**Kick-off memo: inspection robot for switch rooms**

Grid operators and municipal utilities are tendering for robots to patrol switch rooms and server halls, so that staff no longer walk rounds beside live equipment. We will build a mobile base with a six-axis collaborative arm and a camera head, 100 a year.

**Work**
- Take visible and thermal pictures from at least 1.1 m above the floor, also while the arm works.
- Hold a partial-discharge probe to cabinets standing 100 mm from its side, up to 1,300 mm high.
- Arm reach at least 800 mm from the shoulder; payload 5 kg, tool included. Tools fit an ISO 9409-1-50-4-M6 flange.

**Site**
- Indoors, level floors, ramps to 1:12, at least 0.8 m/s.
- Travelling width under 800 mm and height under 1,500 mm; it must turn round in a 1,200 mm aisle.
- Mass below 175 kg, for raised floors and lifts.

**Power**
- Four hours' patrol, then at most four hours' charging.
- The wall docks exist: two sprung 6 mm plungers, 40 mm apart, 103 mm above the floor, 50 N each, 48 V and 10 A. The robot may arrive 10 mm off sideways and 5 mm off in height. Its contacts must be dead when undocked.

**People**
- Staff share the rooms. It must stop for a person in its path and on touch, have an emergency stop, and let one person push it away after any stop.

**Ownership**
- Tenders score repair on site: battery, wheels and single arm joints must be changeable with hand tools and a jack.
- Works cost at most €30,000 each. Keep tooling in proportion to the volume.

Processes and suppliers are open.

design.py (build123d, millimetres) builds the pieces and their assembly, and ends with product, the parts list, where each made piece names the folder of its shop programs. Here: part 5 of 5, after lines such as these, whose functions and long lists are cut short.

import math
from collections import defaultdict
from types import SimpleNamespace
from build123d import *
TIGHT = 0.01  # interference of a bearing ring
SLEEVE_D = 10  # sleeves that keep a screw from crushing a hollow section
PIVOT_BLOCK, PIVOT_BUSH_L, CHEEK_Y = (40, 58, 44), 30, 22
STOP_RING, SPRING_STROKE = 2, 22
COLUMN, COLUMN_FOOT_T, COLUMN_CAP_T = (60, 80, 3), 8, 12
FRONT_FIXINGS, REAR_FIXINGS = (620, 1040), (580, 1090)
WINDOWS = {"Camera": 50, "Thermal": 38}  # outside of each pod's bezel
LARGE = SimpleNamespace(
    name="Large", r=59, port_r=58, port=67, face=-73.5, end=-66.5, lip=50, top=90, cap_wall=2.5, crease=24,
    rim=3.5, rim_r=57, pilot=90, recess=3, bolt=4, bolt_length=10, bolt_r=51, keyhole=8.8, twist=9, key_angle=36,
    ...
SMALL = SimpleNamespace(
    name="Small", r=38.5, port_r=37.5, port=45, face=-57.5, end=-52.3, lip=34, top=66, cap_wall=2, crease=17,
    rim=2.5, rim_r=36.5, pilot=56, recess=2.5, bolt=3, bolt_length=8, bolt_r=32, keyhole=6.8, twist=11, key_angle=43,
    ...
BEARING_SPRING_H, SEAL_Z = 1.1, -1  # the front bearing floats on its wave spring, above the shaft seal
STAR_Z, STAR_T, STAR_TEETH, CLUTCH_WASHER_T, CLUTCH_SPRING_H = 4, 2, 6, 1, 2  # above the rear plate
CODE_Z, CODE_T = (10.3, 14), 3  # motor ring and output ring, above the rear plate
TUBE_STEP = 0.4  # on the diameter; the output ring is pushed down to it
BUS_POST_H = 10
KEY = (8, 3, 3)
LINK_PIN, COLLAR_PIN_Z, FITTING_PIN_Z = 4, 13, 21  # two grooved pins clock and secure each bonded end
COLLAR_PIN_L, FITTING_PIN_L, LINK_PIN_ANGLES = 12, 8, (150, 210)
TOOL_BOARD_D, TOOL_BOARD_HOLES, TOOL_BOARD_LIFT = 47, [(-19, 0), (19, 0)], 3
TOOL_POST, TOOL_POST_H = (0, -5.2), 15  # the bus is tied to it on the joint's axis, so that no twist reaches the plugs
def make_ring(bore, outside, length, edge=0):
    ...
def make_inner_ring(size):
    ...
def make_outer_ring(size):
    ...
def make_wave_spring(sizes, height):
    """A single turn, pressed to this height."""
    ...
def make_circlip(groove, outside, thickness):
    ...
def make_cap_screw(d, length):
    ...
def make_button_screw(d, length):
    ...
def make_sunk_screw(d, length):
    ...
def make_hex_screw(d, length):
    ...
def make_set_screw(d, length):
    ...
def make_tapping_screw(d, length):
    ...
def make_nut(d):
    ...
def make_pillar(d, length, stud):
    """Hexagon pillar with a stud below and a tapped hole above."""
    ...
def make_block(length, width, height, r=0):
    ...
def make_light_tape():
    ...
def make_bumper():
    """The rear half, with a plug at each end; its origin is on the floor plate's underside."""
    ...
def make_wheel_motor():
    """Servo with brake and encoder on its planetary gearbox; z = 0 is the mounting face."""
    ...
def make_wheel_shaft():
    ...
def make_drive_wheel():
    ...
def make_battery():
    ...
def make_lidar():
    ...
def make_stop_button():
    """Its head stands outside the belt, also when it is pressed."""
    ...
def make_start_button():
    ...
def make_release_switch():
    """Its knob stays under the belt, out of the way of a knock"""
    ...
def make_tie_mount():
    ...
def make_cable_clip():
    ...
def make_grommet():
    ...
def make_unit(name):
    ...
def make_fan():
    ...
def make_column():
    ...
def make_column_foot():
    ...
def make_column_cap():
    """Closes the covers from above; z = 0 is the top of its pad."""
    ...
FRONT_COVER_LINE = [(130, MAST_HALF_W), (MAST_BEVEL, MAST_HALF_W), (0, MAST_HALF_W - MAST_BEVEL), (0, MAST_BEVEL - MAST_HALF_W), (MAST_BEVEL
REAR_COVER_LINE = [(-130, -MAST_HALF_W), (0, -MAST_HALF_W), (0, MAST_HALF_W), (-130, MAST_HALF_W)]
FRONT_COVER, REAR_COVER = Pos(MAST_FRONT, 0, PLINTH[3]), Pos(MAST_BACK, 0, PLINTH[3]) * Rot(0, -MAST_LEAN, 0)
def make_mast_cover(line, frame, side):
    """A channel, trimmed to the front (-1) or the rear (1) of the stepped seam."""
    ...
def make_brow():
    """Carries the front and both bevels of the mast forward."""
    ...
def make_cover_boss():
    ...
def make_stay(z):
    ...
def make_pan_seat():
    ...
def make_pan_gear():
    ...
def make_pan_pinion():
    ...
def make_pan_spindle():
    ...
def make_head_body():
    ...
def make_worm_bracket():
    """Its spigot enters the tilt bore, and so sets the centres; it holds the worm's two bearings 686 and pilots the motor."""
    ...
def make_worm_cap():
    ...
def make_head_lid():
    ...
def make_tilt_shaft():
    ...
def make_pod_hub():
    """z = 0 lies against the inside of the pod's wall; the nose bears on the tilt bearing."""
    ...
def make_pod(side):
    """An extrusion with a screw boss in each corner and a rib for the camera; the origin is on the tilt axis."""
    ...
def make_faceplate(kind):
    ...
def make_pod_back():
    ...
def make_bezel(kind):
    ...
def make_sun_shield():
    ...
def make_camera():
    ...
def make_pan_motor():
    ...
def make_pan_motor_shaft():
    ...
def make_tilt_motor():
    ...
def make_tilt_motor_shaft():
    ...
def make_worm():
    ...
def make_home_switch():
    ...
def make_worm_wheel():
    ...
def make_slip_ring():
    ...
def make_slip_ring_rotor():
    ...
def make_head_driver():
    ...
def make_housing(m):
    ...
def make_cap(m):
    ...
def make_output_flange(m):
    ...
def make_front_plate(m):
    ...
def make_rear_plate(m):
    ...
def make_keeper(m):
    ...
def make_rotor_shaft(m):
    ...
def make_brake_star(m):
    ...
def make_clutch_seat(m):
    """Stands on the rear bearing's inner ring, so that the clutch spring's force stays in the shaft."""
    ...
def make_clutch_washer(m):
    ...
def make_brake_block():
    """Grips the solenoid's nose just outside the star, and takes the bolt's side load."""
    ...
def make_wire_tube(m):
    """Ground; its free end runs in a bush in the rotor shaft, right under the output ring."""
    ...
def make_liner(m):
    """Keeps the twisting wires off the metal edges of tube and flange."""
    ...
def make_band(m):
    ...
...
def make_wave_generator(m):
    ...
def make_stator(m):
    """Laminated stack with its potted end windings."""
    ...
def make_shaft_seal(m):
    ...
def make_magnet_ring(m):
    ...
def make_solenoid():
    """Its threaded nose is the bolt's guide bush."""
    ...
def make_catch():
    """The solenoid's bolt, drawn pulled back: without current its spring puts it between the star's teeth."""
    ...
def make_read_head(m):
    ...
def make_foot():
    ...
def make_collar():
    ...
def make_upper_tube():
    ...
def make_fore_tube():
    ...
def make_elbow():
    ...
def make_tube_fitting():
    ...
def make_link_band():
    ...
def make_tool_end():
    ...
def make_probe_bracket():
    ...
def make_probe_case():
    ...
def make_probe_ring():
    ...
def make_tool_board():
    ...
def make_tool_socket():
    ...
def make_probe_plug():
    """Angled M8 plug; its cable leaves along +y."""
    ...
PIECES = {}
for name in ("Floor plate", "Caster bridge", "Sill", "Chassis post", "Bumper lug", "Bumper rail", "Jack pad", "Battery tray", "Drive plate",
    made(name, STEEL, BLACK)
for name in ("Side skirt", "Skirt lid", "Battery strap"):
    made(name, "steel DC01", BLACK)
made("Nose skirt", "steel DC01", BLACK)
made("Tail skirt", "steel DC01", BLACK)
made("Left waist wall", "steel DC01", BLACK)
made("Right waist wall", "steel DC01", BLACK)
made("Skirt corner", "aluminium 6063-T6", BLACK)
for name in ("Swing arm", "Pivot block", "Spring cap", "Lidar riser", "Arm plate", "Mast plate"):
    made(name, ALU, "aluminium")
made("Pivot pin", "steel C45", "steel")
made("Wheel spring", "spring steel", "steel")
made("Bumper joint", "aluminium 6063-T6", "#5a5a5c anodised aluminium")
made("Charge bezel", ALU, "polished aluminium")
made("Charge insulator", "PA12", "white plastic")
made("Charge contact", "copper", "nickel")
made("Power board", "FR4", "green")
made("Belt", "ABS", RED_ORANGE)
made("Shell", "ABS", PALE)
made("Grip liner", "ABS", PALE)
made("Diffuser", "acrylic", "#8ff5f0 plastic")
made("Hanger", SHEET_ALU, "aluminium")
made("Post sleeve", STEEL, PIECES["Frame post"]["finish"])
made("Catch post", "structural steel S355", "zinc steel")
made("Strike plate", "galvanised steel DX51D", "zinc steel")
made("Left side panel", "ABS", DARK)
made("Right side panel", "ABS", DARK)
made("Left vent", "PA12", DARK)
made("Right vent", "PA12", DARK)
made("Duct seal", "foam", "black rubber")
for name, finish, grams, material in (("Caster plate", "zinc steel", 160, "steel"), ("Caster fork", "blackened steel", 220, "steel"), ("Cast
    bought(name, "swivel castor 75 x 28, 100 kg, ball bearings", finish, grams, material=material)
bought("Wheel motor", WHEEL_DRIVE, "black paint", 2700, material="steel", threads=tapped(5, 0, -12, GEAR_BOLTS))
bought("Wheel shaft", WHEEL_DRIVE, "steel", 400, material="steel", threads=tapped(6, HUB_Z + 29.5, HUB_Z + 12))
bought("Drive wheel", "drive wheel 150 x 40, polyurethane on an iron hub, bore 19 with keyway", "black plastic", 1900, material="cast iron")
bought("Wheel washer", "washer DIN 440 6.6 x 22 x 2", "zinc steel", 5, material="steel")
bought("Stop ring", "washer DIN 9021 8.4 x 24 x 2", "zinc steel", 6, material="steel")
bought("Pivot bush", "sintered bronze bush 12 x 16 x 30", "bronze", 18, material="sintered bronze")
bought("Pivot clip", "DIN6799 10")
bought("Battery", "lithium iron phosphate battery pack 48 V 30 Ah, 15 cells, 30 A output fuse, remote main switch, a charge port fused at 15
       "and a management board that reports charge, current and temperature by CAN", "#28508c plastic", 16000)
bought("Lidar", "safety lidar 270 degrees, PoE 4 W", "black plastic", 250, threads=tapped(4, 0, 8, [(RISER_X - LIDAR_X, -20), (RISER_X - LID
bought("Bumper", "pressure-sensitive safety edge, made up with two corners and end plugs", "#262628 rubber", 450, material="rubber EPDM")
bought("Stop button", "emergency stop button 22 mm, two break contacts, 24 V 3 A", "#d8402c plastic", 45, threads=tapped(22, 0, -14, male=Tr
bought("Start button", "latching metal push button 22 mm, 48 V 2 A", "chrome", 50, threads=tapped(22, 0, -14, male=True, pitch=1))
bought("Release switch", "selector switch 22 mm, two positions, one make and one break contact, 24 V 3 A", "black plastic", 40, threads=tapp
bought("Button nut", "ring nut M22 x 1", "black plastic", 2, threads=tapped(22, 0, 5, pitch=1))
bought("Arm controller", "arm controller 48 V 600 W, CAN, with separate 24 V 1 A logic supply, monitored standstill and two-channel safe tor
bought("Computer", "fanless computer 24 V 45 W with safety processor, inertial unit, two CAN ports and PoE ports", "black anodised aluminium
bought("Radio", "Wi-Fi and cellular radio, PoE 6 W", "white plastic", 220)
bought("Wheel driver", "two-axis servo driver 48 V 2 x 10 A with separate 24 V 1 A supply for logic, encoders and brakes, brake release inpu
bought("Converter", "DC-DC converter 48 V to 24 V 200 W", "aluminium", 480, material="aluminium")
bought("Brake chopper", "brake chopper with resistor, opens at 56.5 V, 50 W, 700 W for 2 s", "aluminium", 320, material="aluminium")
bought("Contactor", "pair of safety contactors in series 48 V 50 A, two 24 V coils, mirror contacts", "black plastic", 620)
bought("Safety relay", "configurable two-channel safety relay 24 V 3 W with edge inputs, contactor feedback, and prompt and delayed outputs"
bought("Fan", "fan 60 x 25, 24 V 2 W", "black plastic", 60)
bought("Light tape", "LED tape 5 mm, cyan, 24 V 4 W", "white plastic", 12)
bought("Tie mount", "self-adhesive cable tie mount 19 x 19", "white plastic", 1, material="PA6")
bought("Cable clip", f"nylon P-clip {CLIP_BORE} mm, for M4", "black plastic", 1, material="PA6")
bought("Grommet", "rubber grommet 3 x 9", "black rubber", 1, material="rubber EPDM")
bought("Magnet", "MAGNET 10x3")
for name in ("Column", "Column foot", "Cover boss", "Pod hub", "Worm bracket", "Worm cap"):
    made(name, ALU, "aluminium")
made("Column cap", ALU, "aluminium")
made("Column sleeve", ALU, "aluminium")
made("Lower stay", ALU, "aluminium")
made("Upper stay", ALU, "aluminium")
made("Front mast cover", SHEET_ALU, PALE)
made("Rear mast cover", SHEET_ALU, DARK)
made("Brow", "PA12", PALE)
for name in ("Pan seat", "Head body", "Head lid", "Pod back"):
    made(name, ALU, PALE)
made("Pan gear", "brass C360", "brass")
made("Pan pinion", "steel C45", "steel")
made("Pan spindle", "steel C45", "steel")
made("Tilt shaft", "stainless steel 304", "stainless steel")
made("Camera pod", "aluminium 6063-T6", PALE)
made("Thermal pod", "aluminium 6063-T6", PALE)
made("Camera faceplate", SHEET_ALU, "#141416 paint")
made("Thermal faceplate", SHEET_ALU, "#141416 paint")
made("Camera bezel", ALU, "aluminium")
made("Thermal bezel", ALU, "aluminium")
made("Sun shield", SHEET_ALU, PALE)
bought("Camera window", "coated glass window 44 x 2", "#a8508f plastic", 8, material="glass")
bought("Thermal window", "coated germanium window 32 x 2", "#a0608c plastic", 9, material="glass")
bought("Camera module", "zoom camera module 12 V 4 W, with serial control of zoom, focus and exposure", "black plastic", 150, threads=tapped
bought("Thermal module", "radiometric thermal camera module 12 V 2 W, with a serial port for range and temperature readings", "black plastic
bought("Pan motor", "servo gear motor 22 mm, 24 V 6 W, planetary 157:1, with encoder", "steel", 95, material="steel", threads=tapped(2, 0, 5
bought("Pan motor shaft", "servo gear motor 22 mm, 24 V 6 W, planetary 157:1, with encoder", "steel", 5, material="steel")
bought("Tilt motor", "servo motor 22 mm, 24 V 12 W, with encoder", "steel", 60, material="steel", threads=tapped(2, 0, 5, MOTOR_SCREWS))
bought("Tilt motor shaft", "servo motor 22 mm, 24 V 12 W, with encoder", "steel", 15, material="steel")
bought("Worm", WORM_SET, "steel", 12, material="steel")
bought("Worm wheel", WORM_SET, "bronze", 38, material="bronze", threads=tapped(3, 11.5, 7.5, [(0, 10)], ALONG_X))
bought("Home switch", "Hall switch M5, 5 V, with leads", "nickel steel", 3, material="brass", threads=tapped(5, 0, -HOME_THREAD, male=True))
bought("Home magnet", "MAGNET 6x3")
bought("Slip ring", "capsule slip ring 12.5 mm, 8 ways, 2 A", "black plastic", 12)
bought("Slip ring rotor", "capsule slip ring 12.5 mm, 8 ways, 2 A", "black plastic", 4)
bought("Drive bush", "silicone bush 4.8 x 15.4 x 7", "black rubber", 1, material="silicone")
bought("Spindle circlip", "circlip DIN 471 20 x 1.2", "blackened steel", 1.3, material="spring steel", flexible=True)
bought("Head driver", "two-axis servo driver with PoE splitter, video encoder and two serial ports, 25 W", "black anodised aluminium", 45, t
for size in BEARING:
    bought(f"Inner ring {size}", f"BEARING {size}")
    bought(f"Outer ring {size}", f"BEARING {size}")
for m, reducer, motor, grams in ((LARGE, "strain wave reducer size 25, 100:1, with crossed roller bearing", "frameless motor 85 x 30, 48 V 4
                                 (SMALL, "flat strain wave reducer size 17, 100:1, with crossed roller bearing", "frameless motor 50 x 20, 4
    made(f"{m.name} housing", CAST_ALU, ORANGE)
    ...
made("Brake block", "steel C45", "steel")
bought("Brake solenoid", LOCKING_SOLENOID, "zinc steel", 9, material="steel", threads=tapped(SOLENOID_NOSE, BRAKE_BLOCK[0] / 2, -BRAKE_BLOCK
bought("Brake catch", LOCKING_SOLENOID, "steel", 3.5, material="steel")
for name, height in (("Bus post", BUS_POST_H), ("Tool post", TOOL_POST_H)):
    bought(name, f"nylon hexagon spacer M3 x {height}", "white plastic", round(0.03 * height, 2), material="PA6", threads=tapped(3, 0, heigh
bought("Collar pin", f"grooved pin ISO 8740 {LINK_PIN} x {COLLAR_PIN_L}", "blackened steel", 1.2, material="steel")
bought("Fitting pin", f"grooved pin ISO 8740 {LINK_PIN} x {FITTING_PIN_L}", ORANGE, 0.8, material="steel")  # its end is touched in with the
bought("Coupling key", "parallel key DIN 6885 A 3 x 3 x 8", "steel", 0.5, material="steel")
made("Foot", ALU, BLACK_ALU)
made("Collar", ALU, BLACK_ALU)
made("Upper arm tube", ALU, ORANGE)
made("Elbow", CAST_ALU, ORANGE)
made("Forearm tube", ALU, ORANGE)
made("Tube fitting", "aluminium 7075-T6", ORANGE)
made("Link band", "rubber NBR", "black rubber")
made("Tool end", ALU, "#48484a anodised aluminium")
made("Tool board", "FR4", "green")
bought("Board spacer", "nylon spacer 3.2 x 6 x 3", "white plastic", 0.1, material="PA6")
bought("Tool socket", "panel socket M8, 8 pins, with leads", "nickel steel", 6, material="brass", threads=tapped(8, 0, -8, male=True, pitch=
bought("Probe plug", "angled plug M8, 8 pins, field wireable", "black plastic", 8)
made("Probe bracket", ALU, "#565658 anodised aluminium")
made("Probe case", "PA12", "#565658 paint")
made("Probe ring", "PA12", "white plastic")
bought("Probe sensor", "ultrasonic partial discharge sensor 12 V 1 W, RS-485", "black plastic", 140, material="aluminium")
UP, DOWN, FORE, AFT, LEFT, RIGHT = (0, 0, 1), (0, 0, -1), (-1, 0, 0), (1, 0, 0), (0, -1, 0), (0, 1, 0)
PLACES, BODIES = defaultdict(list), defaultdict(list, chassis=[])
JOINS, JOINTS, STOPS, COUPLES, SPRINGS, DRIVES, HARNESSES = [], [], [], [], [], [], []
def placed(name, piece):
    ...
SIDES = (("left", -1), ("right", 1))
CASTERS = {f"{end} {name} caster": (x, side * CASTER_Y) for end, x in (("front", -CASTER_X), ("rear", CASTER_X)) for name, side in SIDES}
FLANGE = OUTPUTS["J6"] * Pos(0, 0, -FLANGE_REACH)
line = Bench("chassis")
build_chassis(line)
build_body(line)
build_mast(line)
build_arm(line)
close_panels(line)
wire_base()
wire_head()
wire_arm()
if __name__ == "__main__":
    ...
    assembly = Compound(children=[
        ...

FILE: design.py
        *placed("Wheel motor", make_wheel_motor()),  # Wheel motor
        *placed("Wheel shaft", make_wheel_shaft()),  # Wheel shaft
        *placed("Drive wheel", make_drive_wheel()),  # Drive wheel
        *placed("Wheel washer", make_ring(6.6, 22, 2)),  # Wheel washer
        *placed("Stop ring", make_ring(8.4, 24, STOP_RING)),  # Stop ring
        *placed("Pivot bush", make_ring(12.02, 16, PIVOT_BUSH_L)),  # Pivot bush
        *placed("Pivot clip", make_ring(10, 20, 1.2)),  # Pivot clip
        *placed("Battery", make_battery()),  # Battery
        *placed("Lidar", make_lidar()),  # Lidar
        *placed("Bumper", make_bumper()),  # Bumper
        *placed("Stop button", make_stop_button()),  # Stop button
        *placed("Start button", make_start_button()),  # Start button
        *placed("Release switch", make_release_switch()),  # Release switch
        *placed("Button nut", make_ring(22, 28, 5)),  # Button nut
        *placed("Arm controller", make_unit("Arm controller")),  # Arm controller
        *placed("Computer", make_unit("Computer")),  # Computer
        *placed("Radio", make_unit("Radio")),  # Radio
        *placed("Wheel driver", make_unit("Wheel driver")),  # Wheel driver
        *placed("Converter", make_unit("Converter")),  # Converter
        *placed("Brake chopper", make_unit("Brake chopper")),  # Brake chopper
        *placed("Contactor", make_unit("Contactor")),  # Contactor
        *placed("Safety relay", make_unit("Safety relay")),  # Safety relay
        *placed("Fan", make_fan()),  # Fan
        *placed("Light tape", make_light_tape()),  # Light tape
        *placed("Tie mount", make_tie_mount()),  # Tie mount
        *placed("Grommet", make_grommet()),  # Grommet
        *placed("Magnet", make_ring(0, 10, 3)),  # Magnet
        *placed("Column", make_column()),  # Column
        *placed("Column foot", make_column_foot()),  # Column foot
        *placed("Cover boss", make_cover_boss()),  # Cover boss
        *placed("Pod hub", make_pod_hub()),  # Pod hub
        *placed("Column cap", make_column_cap()),  # Column cap
        *placed("Column sleeve", make_ring(6, SLEEVE_D, COLUMN[0] + 3)),  # Column sleeve
        *placed("Lower stay", make_stay(REAR_FIXINGS[0])),  # Lower stay
        *placed("Upper stay", make_stay(REAR_FIXINGS[1])),  # Upper stay
        *placed("Front mast cover", make_mast_cover(FRONT_COVER_LINE, FRONT_COVER, -1)),  # Front mast cover
        *placed("Rear mast cover", make_mast_cover(REAR_COVER_LINE, REAR_COVER, 1)),  # Rear mast cover
        *placed("Brow", make_brow()),  # Brow
        *placed("Pan seat", make_pan_seat()),  # Pan seat
        *placed("Head body", make_head_body()),  # Head body
        *placed("Head lid", make_head_lid()),  # Head lid
        *placed("Pod back", make_pod_back()),  # Pod back
        *placed("Pan gear", make_pan_gear()),  # Pan gear
        *placed("Pan pinion", make_pan_pinion()),  # Pan pinion
        *placed("Pan spindle", make_pan_spindle()),  # Pan spindle
        *placed("Tilt shaft", make_tilt_shaft()),  # Tilt shaft
        *placed("Camera pod", make_pod(-1)),  # Camera pod
        *placed("Thermal pod", make_pod(1)),  # Thermal pod
        *placed("Camera faceplate", make_faceplate("Camera")),  # Camera faceplate
        *placed("Thermal faceplate", make_faceplate("Thermal")),  # Thermal faceplate
        *placed("Camera bezel", make_bezel("Camera")),  # Camera bezel
        *placed("Thermal bezel", make_bezel("Thermal")),  # Thermal bezel
        *placed("Sun shield", make_sun_shield()),  # Sun shield
        *placed("Camera window", make_ring(0, WINDOWS["Camera"] - 6, 2)),  # Camera window
        *placed("Thermal window", make_ring(0, WINDOWS["Thermal"] - 6, 2)),  # Thermal window
        *placed("Camera module", make_camera()),  # Camera module
        *placed("Thermal module", make_camera()),  # Thermal module
        *placed("Pan motor", make_pan_motor()),  # Pan motor
        *placed("Pan motor shaft", make_pan_motor_shaft()),  # Pan motor shaft
        *placed("Tilt motor", make_tilt_motor()),  # Tilt motor
        *placed("Tilt motor shaft", make_tilt_motor_shaft()),  # Tilt motor shaft
        *placed("Worm", make_worm()),  # Worm
        *placed("Worm wheel", make_worm_wheel()),  # Worm wheel
        *placed("Worm bracket", make_worm_bracket()),  # Worm bracket
        *placed("Worm cap", make_worm_cap()),  # Worm cap
        *placed("Home switch", make_home_switch()),  # Home switch
        *placed("Home magnet", make_ring(0, 6, 3)),  # Home magnet
        *placed("Gear dowel", make_ring(0, 3, 10)),  # Gear dowel
        *placed("Slip ring", make_slip_ring()),  # Slip ring
        *placed("Slip ring rotor", make_slip_ring_rotor()),  # Slip ring rotor
        *placed("Drive bush", make_ring(4.8, 15.4, 7, 0.8)),  # Drive bush
        *placed("Spindle circlip", make_circlip(19, 23.6, 1.2)),  # Spindle circlip
        *placed("Head driver", make_head_driver()),  # Head driver
        *placed("Inner ring 686", make_inner_ring(686)),  # Inner ring 686
        *placed("Outer ring 686", make_outer_ring(686)),  # Outer ring 686
        *placed("Inner ring 6802", make_inner_ring(6802)),  # Inner ring 6802
        *placed("Outer ring 6802", make_outer_ring(6802)),  # Outer ring 6802
        *placed("Inner ring 6804", make_inner_ring(6804)),  # Inner ring 6804
        *placed("Outer ring 6804", make_outer_ring(6804)),  # Outer ring 6804
        *placed("Inner ring 6805", make_inner_ring(6805)),  # Inner ring 6805
        *placed("Outer ring 6805", make_outer_ring(6805)),  # Outer ring 6805
        *placed("Large housing", make_housing(LARGE)),  # Large housing
        *placed("Large cap", make_cap(LARGE)),  # Large cap
        *placed("Large output flange", make_output_flange(LARGE)),  # Large output flange
        *placed("Large front plate", make_front_plate(LARGE)),  # Large front plate
        *placed("Large rear plate", make_rear_plate(LARGE)),  # Large rear plate
        *placed("Large bearing keeper", make_keeper(LARGE)),  # Large bearing keeper
        *placed("Large rotor shaft", make_rotor_shaft(LARGE)),  # Large rotor shaft
        *placed("Large brake star", make_brake_star(LARGE)),  # Large brake star
        *placed("Large clutch seat", make_clutch_seat(LARGE)),  # Large clutch seat
        *placed("Large clutch washer", make_clutch_washer(LARGE)),  # Large clutch washer
        *placed("Large clutch spring", make_wave_spring(LARGE.clutch_spring, CLUTCH_SPRING_H)),  # Large clutch spring
        *placed("Large bearing spring", make_wave_spring(LARGE.bearing_spring, BEARING_SPRING_H)),  # Large bearing spring
        *placed("Large circlip", make_circlip(*LARGE.circlip)),  # Large circlip
        *placed("Large tube bush", make_ring(LARGE.tube, LARGE.bush[0] + 2 * TIGHT, LARGE.bush[1])),  # Large tube bush
        *placed("Large wire tube", make_wire_tube(LARGE)),  # Large wire tube

        *placed("Large band", make_band(LARGE)),  # Large band
        *placed("Large slider", make_slider(LARGE)),  # Large slider
        *placed("Large gasket", make_gasket(LARGE)),  # Large gasket
        *placed("Large drive board", make_drive_board(LARGE)),  # Large drive board
        *placed("Large reducer case", make_reducer_case(LARGE)),  # Large reducer case
        *placed("Large flexspline", make_flexspline(LARGE)),  # Large flexspline
        *placed("Large wave generator", make_wave_generator(LARGE)),  # Large wave generator
        *placed("Large stator", make_stator(LARGE)),  # Large stator
        *placed("Large magnet ring", make_magnet_ring(LARGE)),  # Large magnet ring
        *placed("Large shaft seal", make_shaft_seal(LARGE)),  # Large shaft seal
        *placed("Large motor code ring", make_ring(LARGE.shaft_end, LARGE.code_ring, CODE_T)),  # Large motor code ring
        *placed("Large output code ring", make_ring(LARGE.tube - TUBE_STEP, LARGE.code_ring, CODE_T)),  # Large output code ring
        *placed("Large liner", make_liner(LARGE)),  # Large liner
        *placed("Large read head", make_read_head(LARGE)),  # Large read head
        *placed("Small housing", make_housing(SMALL)),  # Small housing
        *placed("Small cap", make_cap(SMALL)),  # Small cap
        *placed("Small output flange", make_output_flange(SMALL)),  # Small output flange
        *placed("Small front plate", make_front_plate(SMALL)),  # Small front plate
        *placed("Small rear plate", make_rear_plate(SMALL)),  # Small rear plate
        *placed("Small bearing keeper", make_keeper(SMALL)),  # Small bearing keeper
        *placed("Small rotor shaft", make_rotor_shaft(SMALL)),  # Small rotor shaft
        *placed("Small brake star", make_brake_star(SMALL)),  # Small brake star
        *placed("Small clutch seat", make_clutch_seat(SMALL)),  # Small clutch seat
        *placed("Small clutch washer", make_clutch_washer(SMALL)),  # Small clutch washer
        *placed("Small clutch spring", make_wave_spring(SMALL.clutch_spring, CLUTCH_SPRING_H)),  # Small clutch spring
        *placed("Small bearing spring", make_wave_spring(SMALL.bearing_spring, BEARING_SPRING_H)),  # Small bearing spring
        *placed("Small circlip", make_circlip(*SMALL.circlip)),  # Small circlip
        *placed("Small tube bush", make_ring(SMALL.tube, SMALL.bush[0] + 2 * TIGHT, SMALL.bush[1])),  # Small tube bush
        *placed("Small wire tube", make_wire_tube(SMALL)),  # Small wire tube
        *placed("Small band", make_band(SMALL)),  # Small band
        *placed("Small slider", make_slider(SMALL)),  # Small slider
        *placed("Small gasket", make_gasket(SMALL)),  # Small gasket
        *placed("Small drive board", make_drive_board(SMALL)),  # Small drive board
        *placed("Small reducer case", make_reducer_case(SMALL)),  # Small reducer case
        *placed("Small flexspline", make_flexspline(SMALL)),  # Small flexspline
        *placed("Small wave generator", make_wave_generator(SMALL)),  # Small wave generator
        *placed("Small stator", make_stator(SMALL)),  # Small stator
        *placed("Small magnet ring", make_magnet_ring(SMALL)),  # Small magnet ring
        *placed("Small shaft seal", make_shaft_seal(SMALL)),  # Small shaft seal
        *placed("Small motor code ring", make_ring(SMALL.shaft_end, SMALL.code_ring, CODE_T)),  # Small motor code ring
        *placed("Small output code ring", make_ring(SMALL.tube - TUBE_STEP, SMALL.code_ring, CODE_T)),  # Small output code ring
        *placed("Small liner", make_liner(SMALL)),  # Small liner
        *placed("Small read head", make_read_head(SMALL)),  # Small read head
        *placed("Brake solenoid", make_solenoid()),  # Brake solenoid
        *placed("Brake catch", make_catch()),  # Brake catch
        *placed("Brake block", make_brake_block()),  # Brake block
        *placed("Bus post", make_bus_post(BUS_POST_H)),  # Bus post
        *placed("Tool post", make_bus_post(TOOL_POST_H)),  # Tool post
        *placed("Collar pin", make_ring(0, LINK_PIN + 0.05, COLLAR_PIN_L, 0.2)),  # Collar pin
        *placed("Fitting pin", make_ring(0, LINK_PIN + 0.05, FITTING_PIN_L, 0.2)),  # Fitting pin
        *placed("Coupling key", make_block(*KEY, r=KEY[1])),  # Coupling key
        *placed("Foot", make_foot()),  # Foot
        *placed("Collar", make_collar()),  # Collar
        *placed("Upper arm tube", make_upper_tube()),  # Upper arm tube
        *placed("Elbow", make_elbow()),  # Elbow
        *placed("Forearm tube", make_fore_tube()),  # Forearm tube
        *placed("Tube fitting", make_tube_fitting()),  # Tube fitting
        *placed("Link band", make_link_band()),  # Link band
        *placed("Tool end", make_tool_end()),  # Tool end
        *placed("Tool board", make_tool_board()),  # Tool board
        *placed("Board spacer", make_ring(3.2, 6, TOOL_BOARD_LIFT)),  # Board spacer
        *placed("Tool socket", make_tool_socket()),  # Tool socket
        *placed("Probe plug", make_probe_plug()),  # Probe plug
        *placed("Probe bracket", make_probe_bracket()),  # Probe bracket
        *placed("Probe case", make_probe_case()),  # Probe case
        *placed("Probe ring", make_probe_ring()),  # Probe ring
        *placed("Probe sensor", make_ring(0, 40, 60)),  # Probe sensor
        *placed("Nut M8", make_nut(8)),  # Nut M8
        *placed("Cap screw 8x16", make_cap_screw(8, 16)),  # Cap screw 8x16
        *placed("Cap screw 5x30", make_cap_screw(5, 30)),  # Cap screw 5x30
        *placed("Cap screw 6x16", make_cap_screw(6, 16)),  # Cap screw 6x16
        *placed("Cap screw 6x20", make_cap_screw(6, 20)),  # Cap screw 6x20
        *placed("Cap screw 8x140", make_cap_screw(8, 140)),  # Cap screw 8x140
        *placed("Cap screw 6x14", make_cap_screw(6, 14)),  # Cap screw 6x14
        *placed("Cap screw 5x8", make_cap_screw(5, 8)),  # Cap screw 5x8
        *placed("Cap screw 6x12", make_cap_screw(6, 12)),  # Cap screw 6x12
        *placed("Cap screw 4x12", make_cap_screw(4, 12)),  # Cap screw 4x12
        *placed("Cap screw 4x16", make_cap_screw(4, 16)),  # Cap screw 4x16
        *placed("Cap screw 3x10", make_cap_screw(3, 10)),  # Cap screw 3x10
        *placed("Tapping screw 4.2x13", make_tapping_screw(4.2, 13)),  # Tapping screw 4.2x13
        *placed("Tapping screw 4.2x19", make_tapping_screw(4.2, 19)),  # Tapping screw 4.2x19
        *placed("Cap screw 5x12", make_cap_screw(5, 12)),  # Cap screw 5x12
        *placed("Tapping screw 3.5x9.5", make_tapping_screw(3.5, 9.5)),  # Tapping screw 3.5x9.5
        *placed("Cap screw 4x30", make_cap_screw(4, 30)),  # Cap screw 4x30
        *placed("Cap screw 8x25", make_cap_screw(8, 25)),  # Cap screw 8x25
        *placed("Cap screw 4x8", make_cap_screw(4, 8)),  # Cap screw 4x8
        *placed("Pillar 3x12x6", make_pillar(3, 12, 6)),  # Pillar 3x12x6
        *placed("Pillar 3x10x6", make_pillar(3, 10, 6)),  # Pillar 3x10x6
        *placed("Pillar 4x40x6", make_pillar(4, 40, 6)),  # Pillar 4x40x6
        *placed("Cable clip", make_cable_clip()),  # Cable clip
        *placed("Cap screw 3x6", make_cap_screw(3, 6)),  # Cap screw 3x6
        *placed("Foot dowel", make_ring(0, 6, 16)),  # Foot dowel
        *placed("Cap screw 8x20", make_cap_screw(8, 20)),  # Cap screw 8x20
        *placed("Button screw 5x16", make_button_screw(5, 16)),  # Button screw 5x16
        *placed("Button screw 5x12", make_button_screw(5, 12)),  # Button screw 5x12
        *placed("Cap screw 5x70", make_cap_screw(5, 70)),  # Cap screw 5x70
        *placed("Button screw 4x10", make_button_screw(4, 10)),  # Button screw 4x10
        *placed("Cap screw 3x12", make_cap_screw(3, 12)),  # Cap screw 3x12
        *placed("Cap screw 3x8", make_cap_screw(3, 8)),  # Cap screw 3x8
        *placed("Sunk screw 3x10", make_sunk_screw(3, 10)),  # Sunk screw 3x10
        *placed("Cap screw 2x8", make_cap_screw(2, 8)),  # Cap screw 2x8
        *placed("Set screw 3x4", make_set_screw(3, 4)),  # Set screw 3x4
        *placed("Cap screw 2x6", make_cap_screw(2, 6)),  # Cap screw 2x6
        *placed("Sunk screw 3x8", make_sunk_screw(3, 8)),  # Sunk screw 3x8
        *placed("Sunk screw 3x20", make_sunk_screw(3, 20)),  # Sunk screw 3x20
        *placed("Set screw 4x10", make_set_screw(4, 10)),  # Set screw 4x10
        *placed("Button screw 4x12", make_button_screw(4, 12)),  # Button screw 4x12
        *placed("Button screw 3x6", make_button_screw(3, 6)),  # Button screw 3x6
        *placed("Button screw 3x8", make_button_screw(3, 8)),  # Button screw 3x8
        *placed("Pillar 3x20x14", make_pillar(3, 20, 14)),  # Pillar 3x20x14
        *placed("Cap screw 5x25", make_cap_screw(5, 25)),  # Cap screw 5x25
        *placed("Pillar 3x25x6", make_pillar(3, 25, 6)),  # Pillar 3x25x6
        *placed("Pillar 3x20x12", make_pillar(3, 20, 12)),  # Pillar 3x20x12
        *placed("Cap screw 3x30", make_cap_screw(3, 30)),  # Cap screw 3x30
        *placed("Sunk screw 2.5x12", make_sunk_screw(2.5, 12)),  # Sunk screw 2.5x12
        *placed("Sunk screw 2.5x10", make_sunk_screw(2.5, 10)),  # Sunk screw 2.5x10
        *placed("Pillar 3x15x6", make_pillar(3, 15, 6)),  # Pillar 3x15x6
        *placed("Hex screw 4x10", make_hex_screw(4, 10)),  # Hex screw 4x10
        *placed("Hex screw 3x8", make_hex_screw(3, 8)),  # Hex screw 3x8
        *placed("Cap screw 8x35", make_cap_screw(8, 35)),  # Cap screw 8x35
        *placed("Cap screw 3x18", make_cap_screw(3, 18)),  # Cap screw 3x18
        *placed("Sunk screw 3x12", make_sunk_screw(3, 12)),  # Sunk screw 3x12
        *placed("Sunk screw 3x14", make_sunk_screw(3, 14)),  # Sunk screw 3x14
        *placed("Cap screw 2x35", make_cap_screw(2, 35)),  # Cap screw 2x35
        *placed("Flange dowel", make_ring(0, 6, 12)),  # Flange dowel
    ])

    product = {
        "name": "Inspection robot with cobot arm",
        "yearly": 100,
        "pieces": PIECES, "bodies": BODIES, "joins": JOINS, "joints": JOINTS, "stops": STOPS, "couples": COUPLES, "springs": SPRINGS,
        "drives": DRIVES, "harnesses": HARNESSES, "order": line.steps,
        "rolls": {"along": list(FORE), "wheels": [[f"{name} wheel", f"Drive wheel-{k + 1}"] for k, (name, _) in enumerate(SIDES)]
                  + [[f"{name} wheel", f"Caster wheel-{k + 1}"] for k, name in enumerate(CASTERS)]},
        "tools": [{"on": "Tool end-1", "at": list(FLANGE.position), "payload_kg": 5}],
        "show": [{"move": {"roll": 400}, "seconds": 1},
                 {"light": True, "seconds": 0.2},
                 {"move": {"J1": -85, "J2": 45, "J3": -15, "J4": 35, "pan": -90, "tilt": -12}, "seconds": 1.5},
                 {"move": {"J1": -70, "J2": 80, "J3": -20, "J4": 105, "J5": -20, "J6": 90, "pan": -65, "tilt": -22}, "seconds": 1},
                 {"move": {"J1": -105, "J2": 70, "J3": -40, "J4": 72, "J5": 20, "J6": -90, "pan": -80, "tilt": -12}, "seconds": 1.2},
                 {"move": {"J1": 0, "J2": 0, "J3": 0, "J4": 0, "J5": 0, "J6": 0, "pan": 0, "tilt": 0}, "seconds": 1.5},
                 {"move": {"roll": 800}, "seconds": 1}],
        "spec": {"size": [None, 686, 1281], "volts": 48, "grams": 150000},
    }
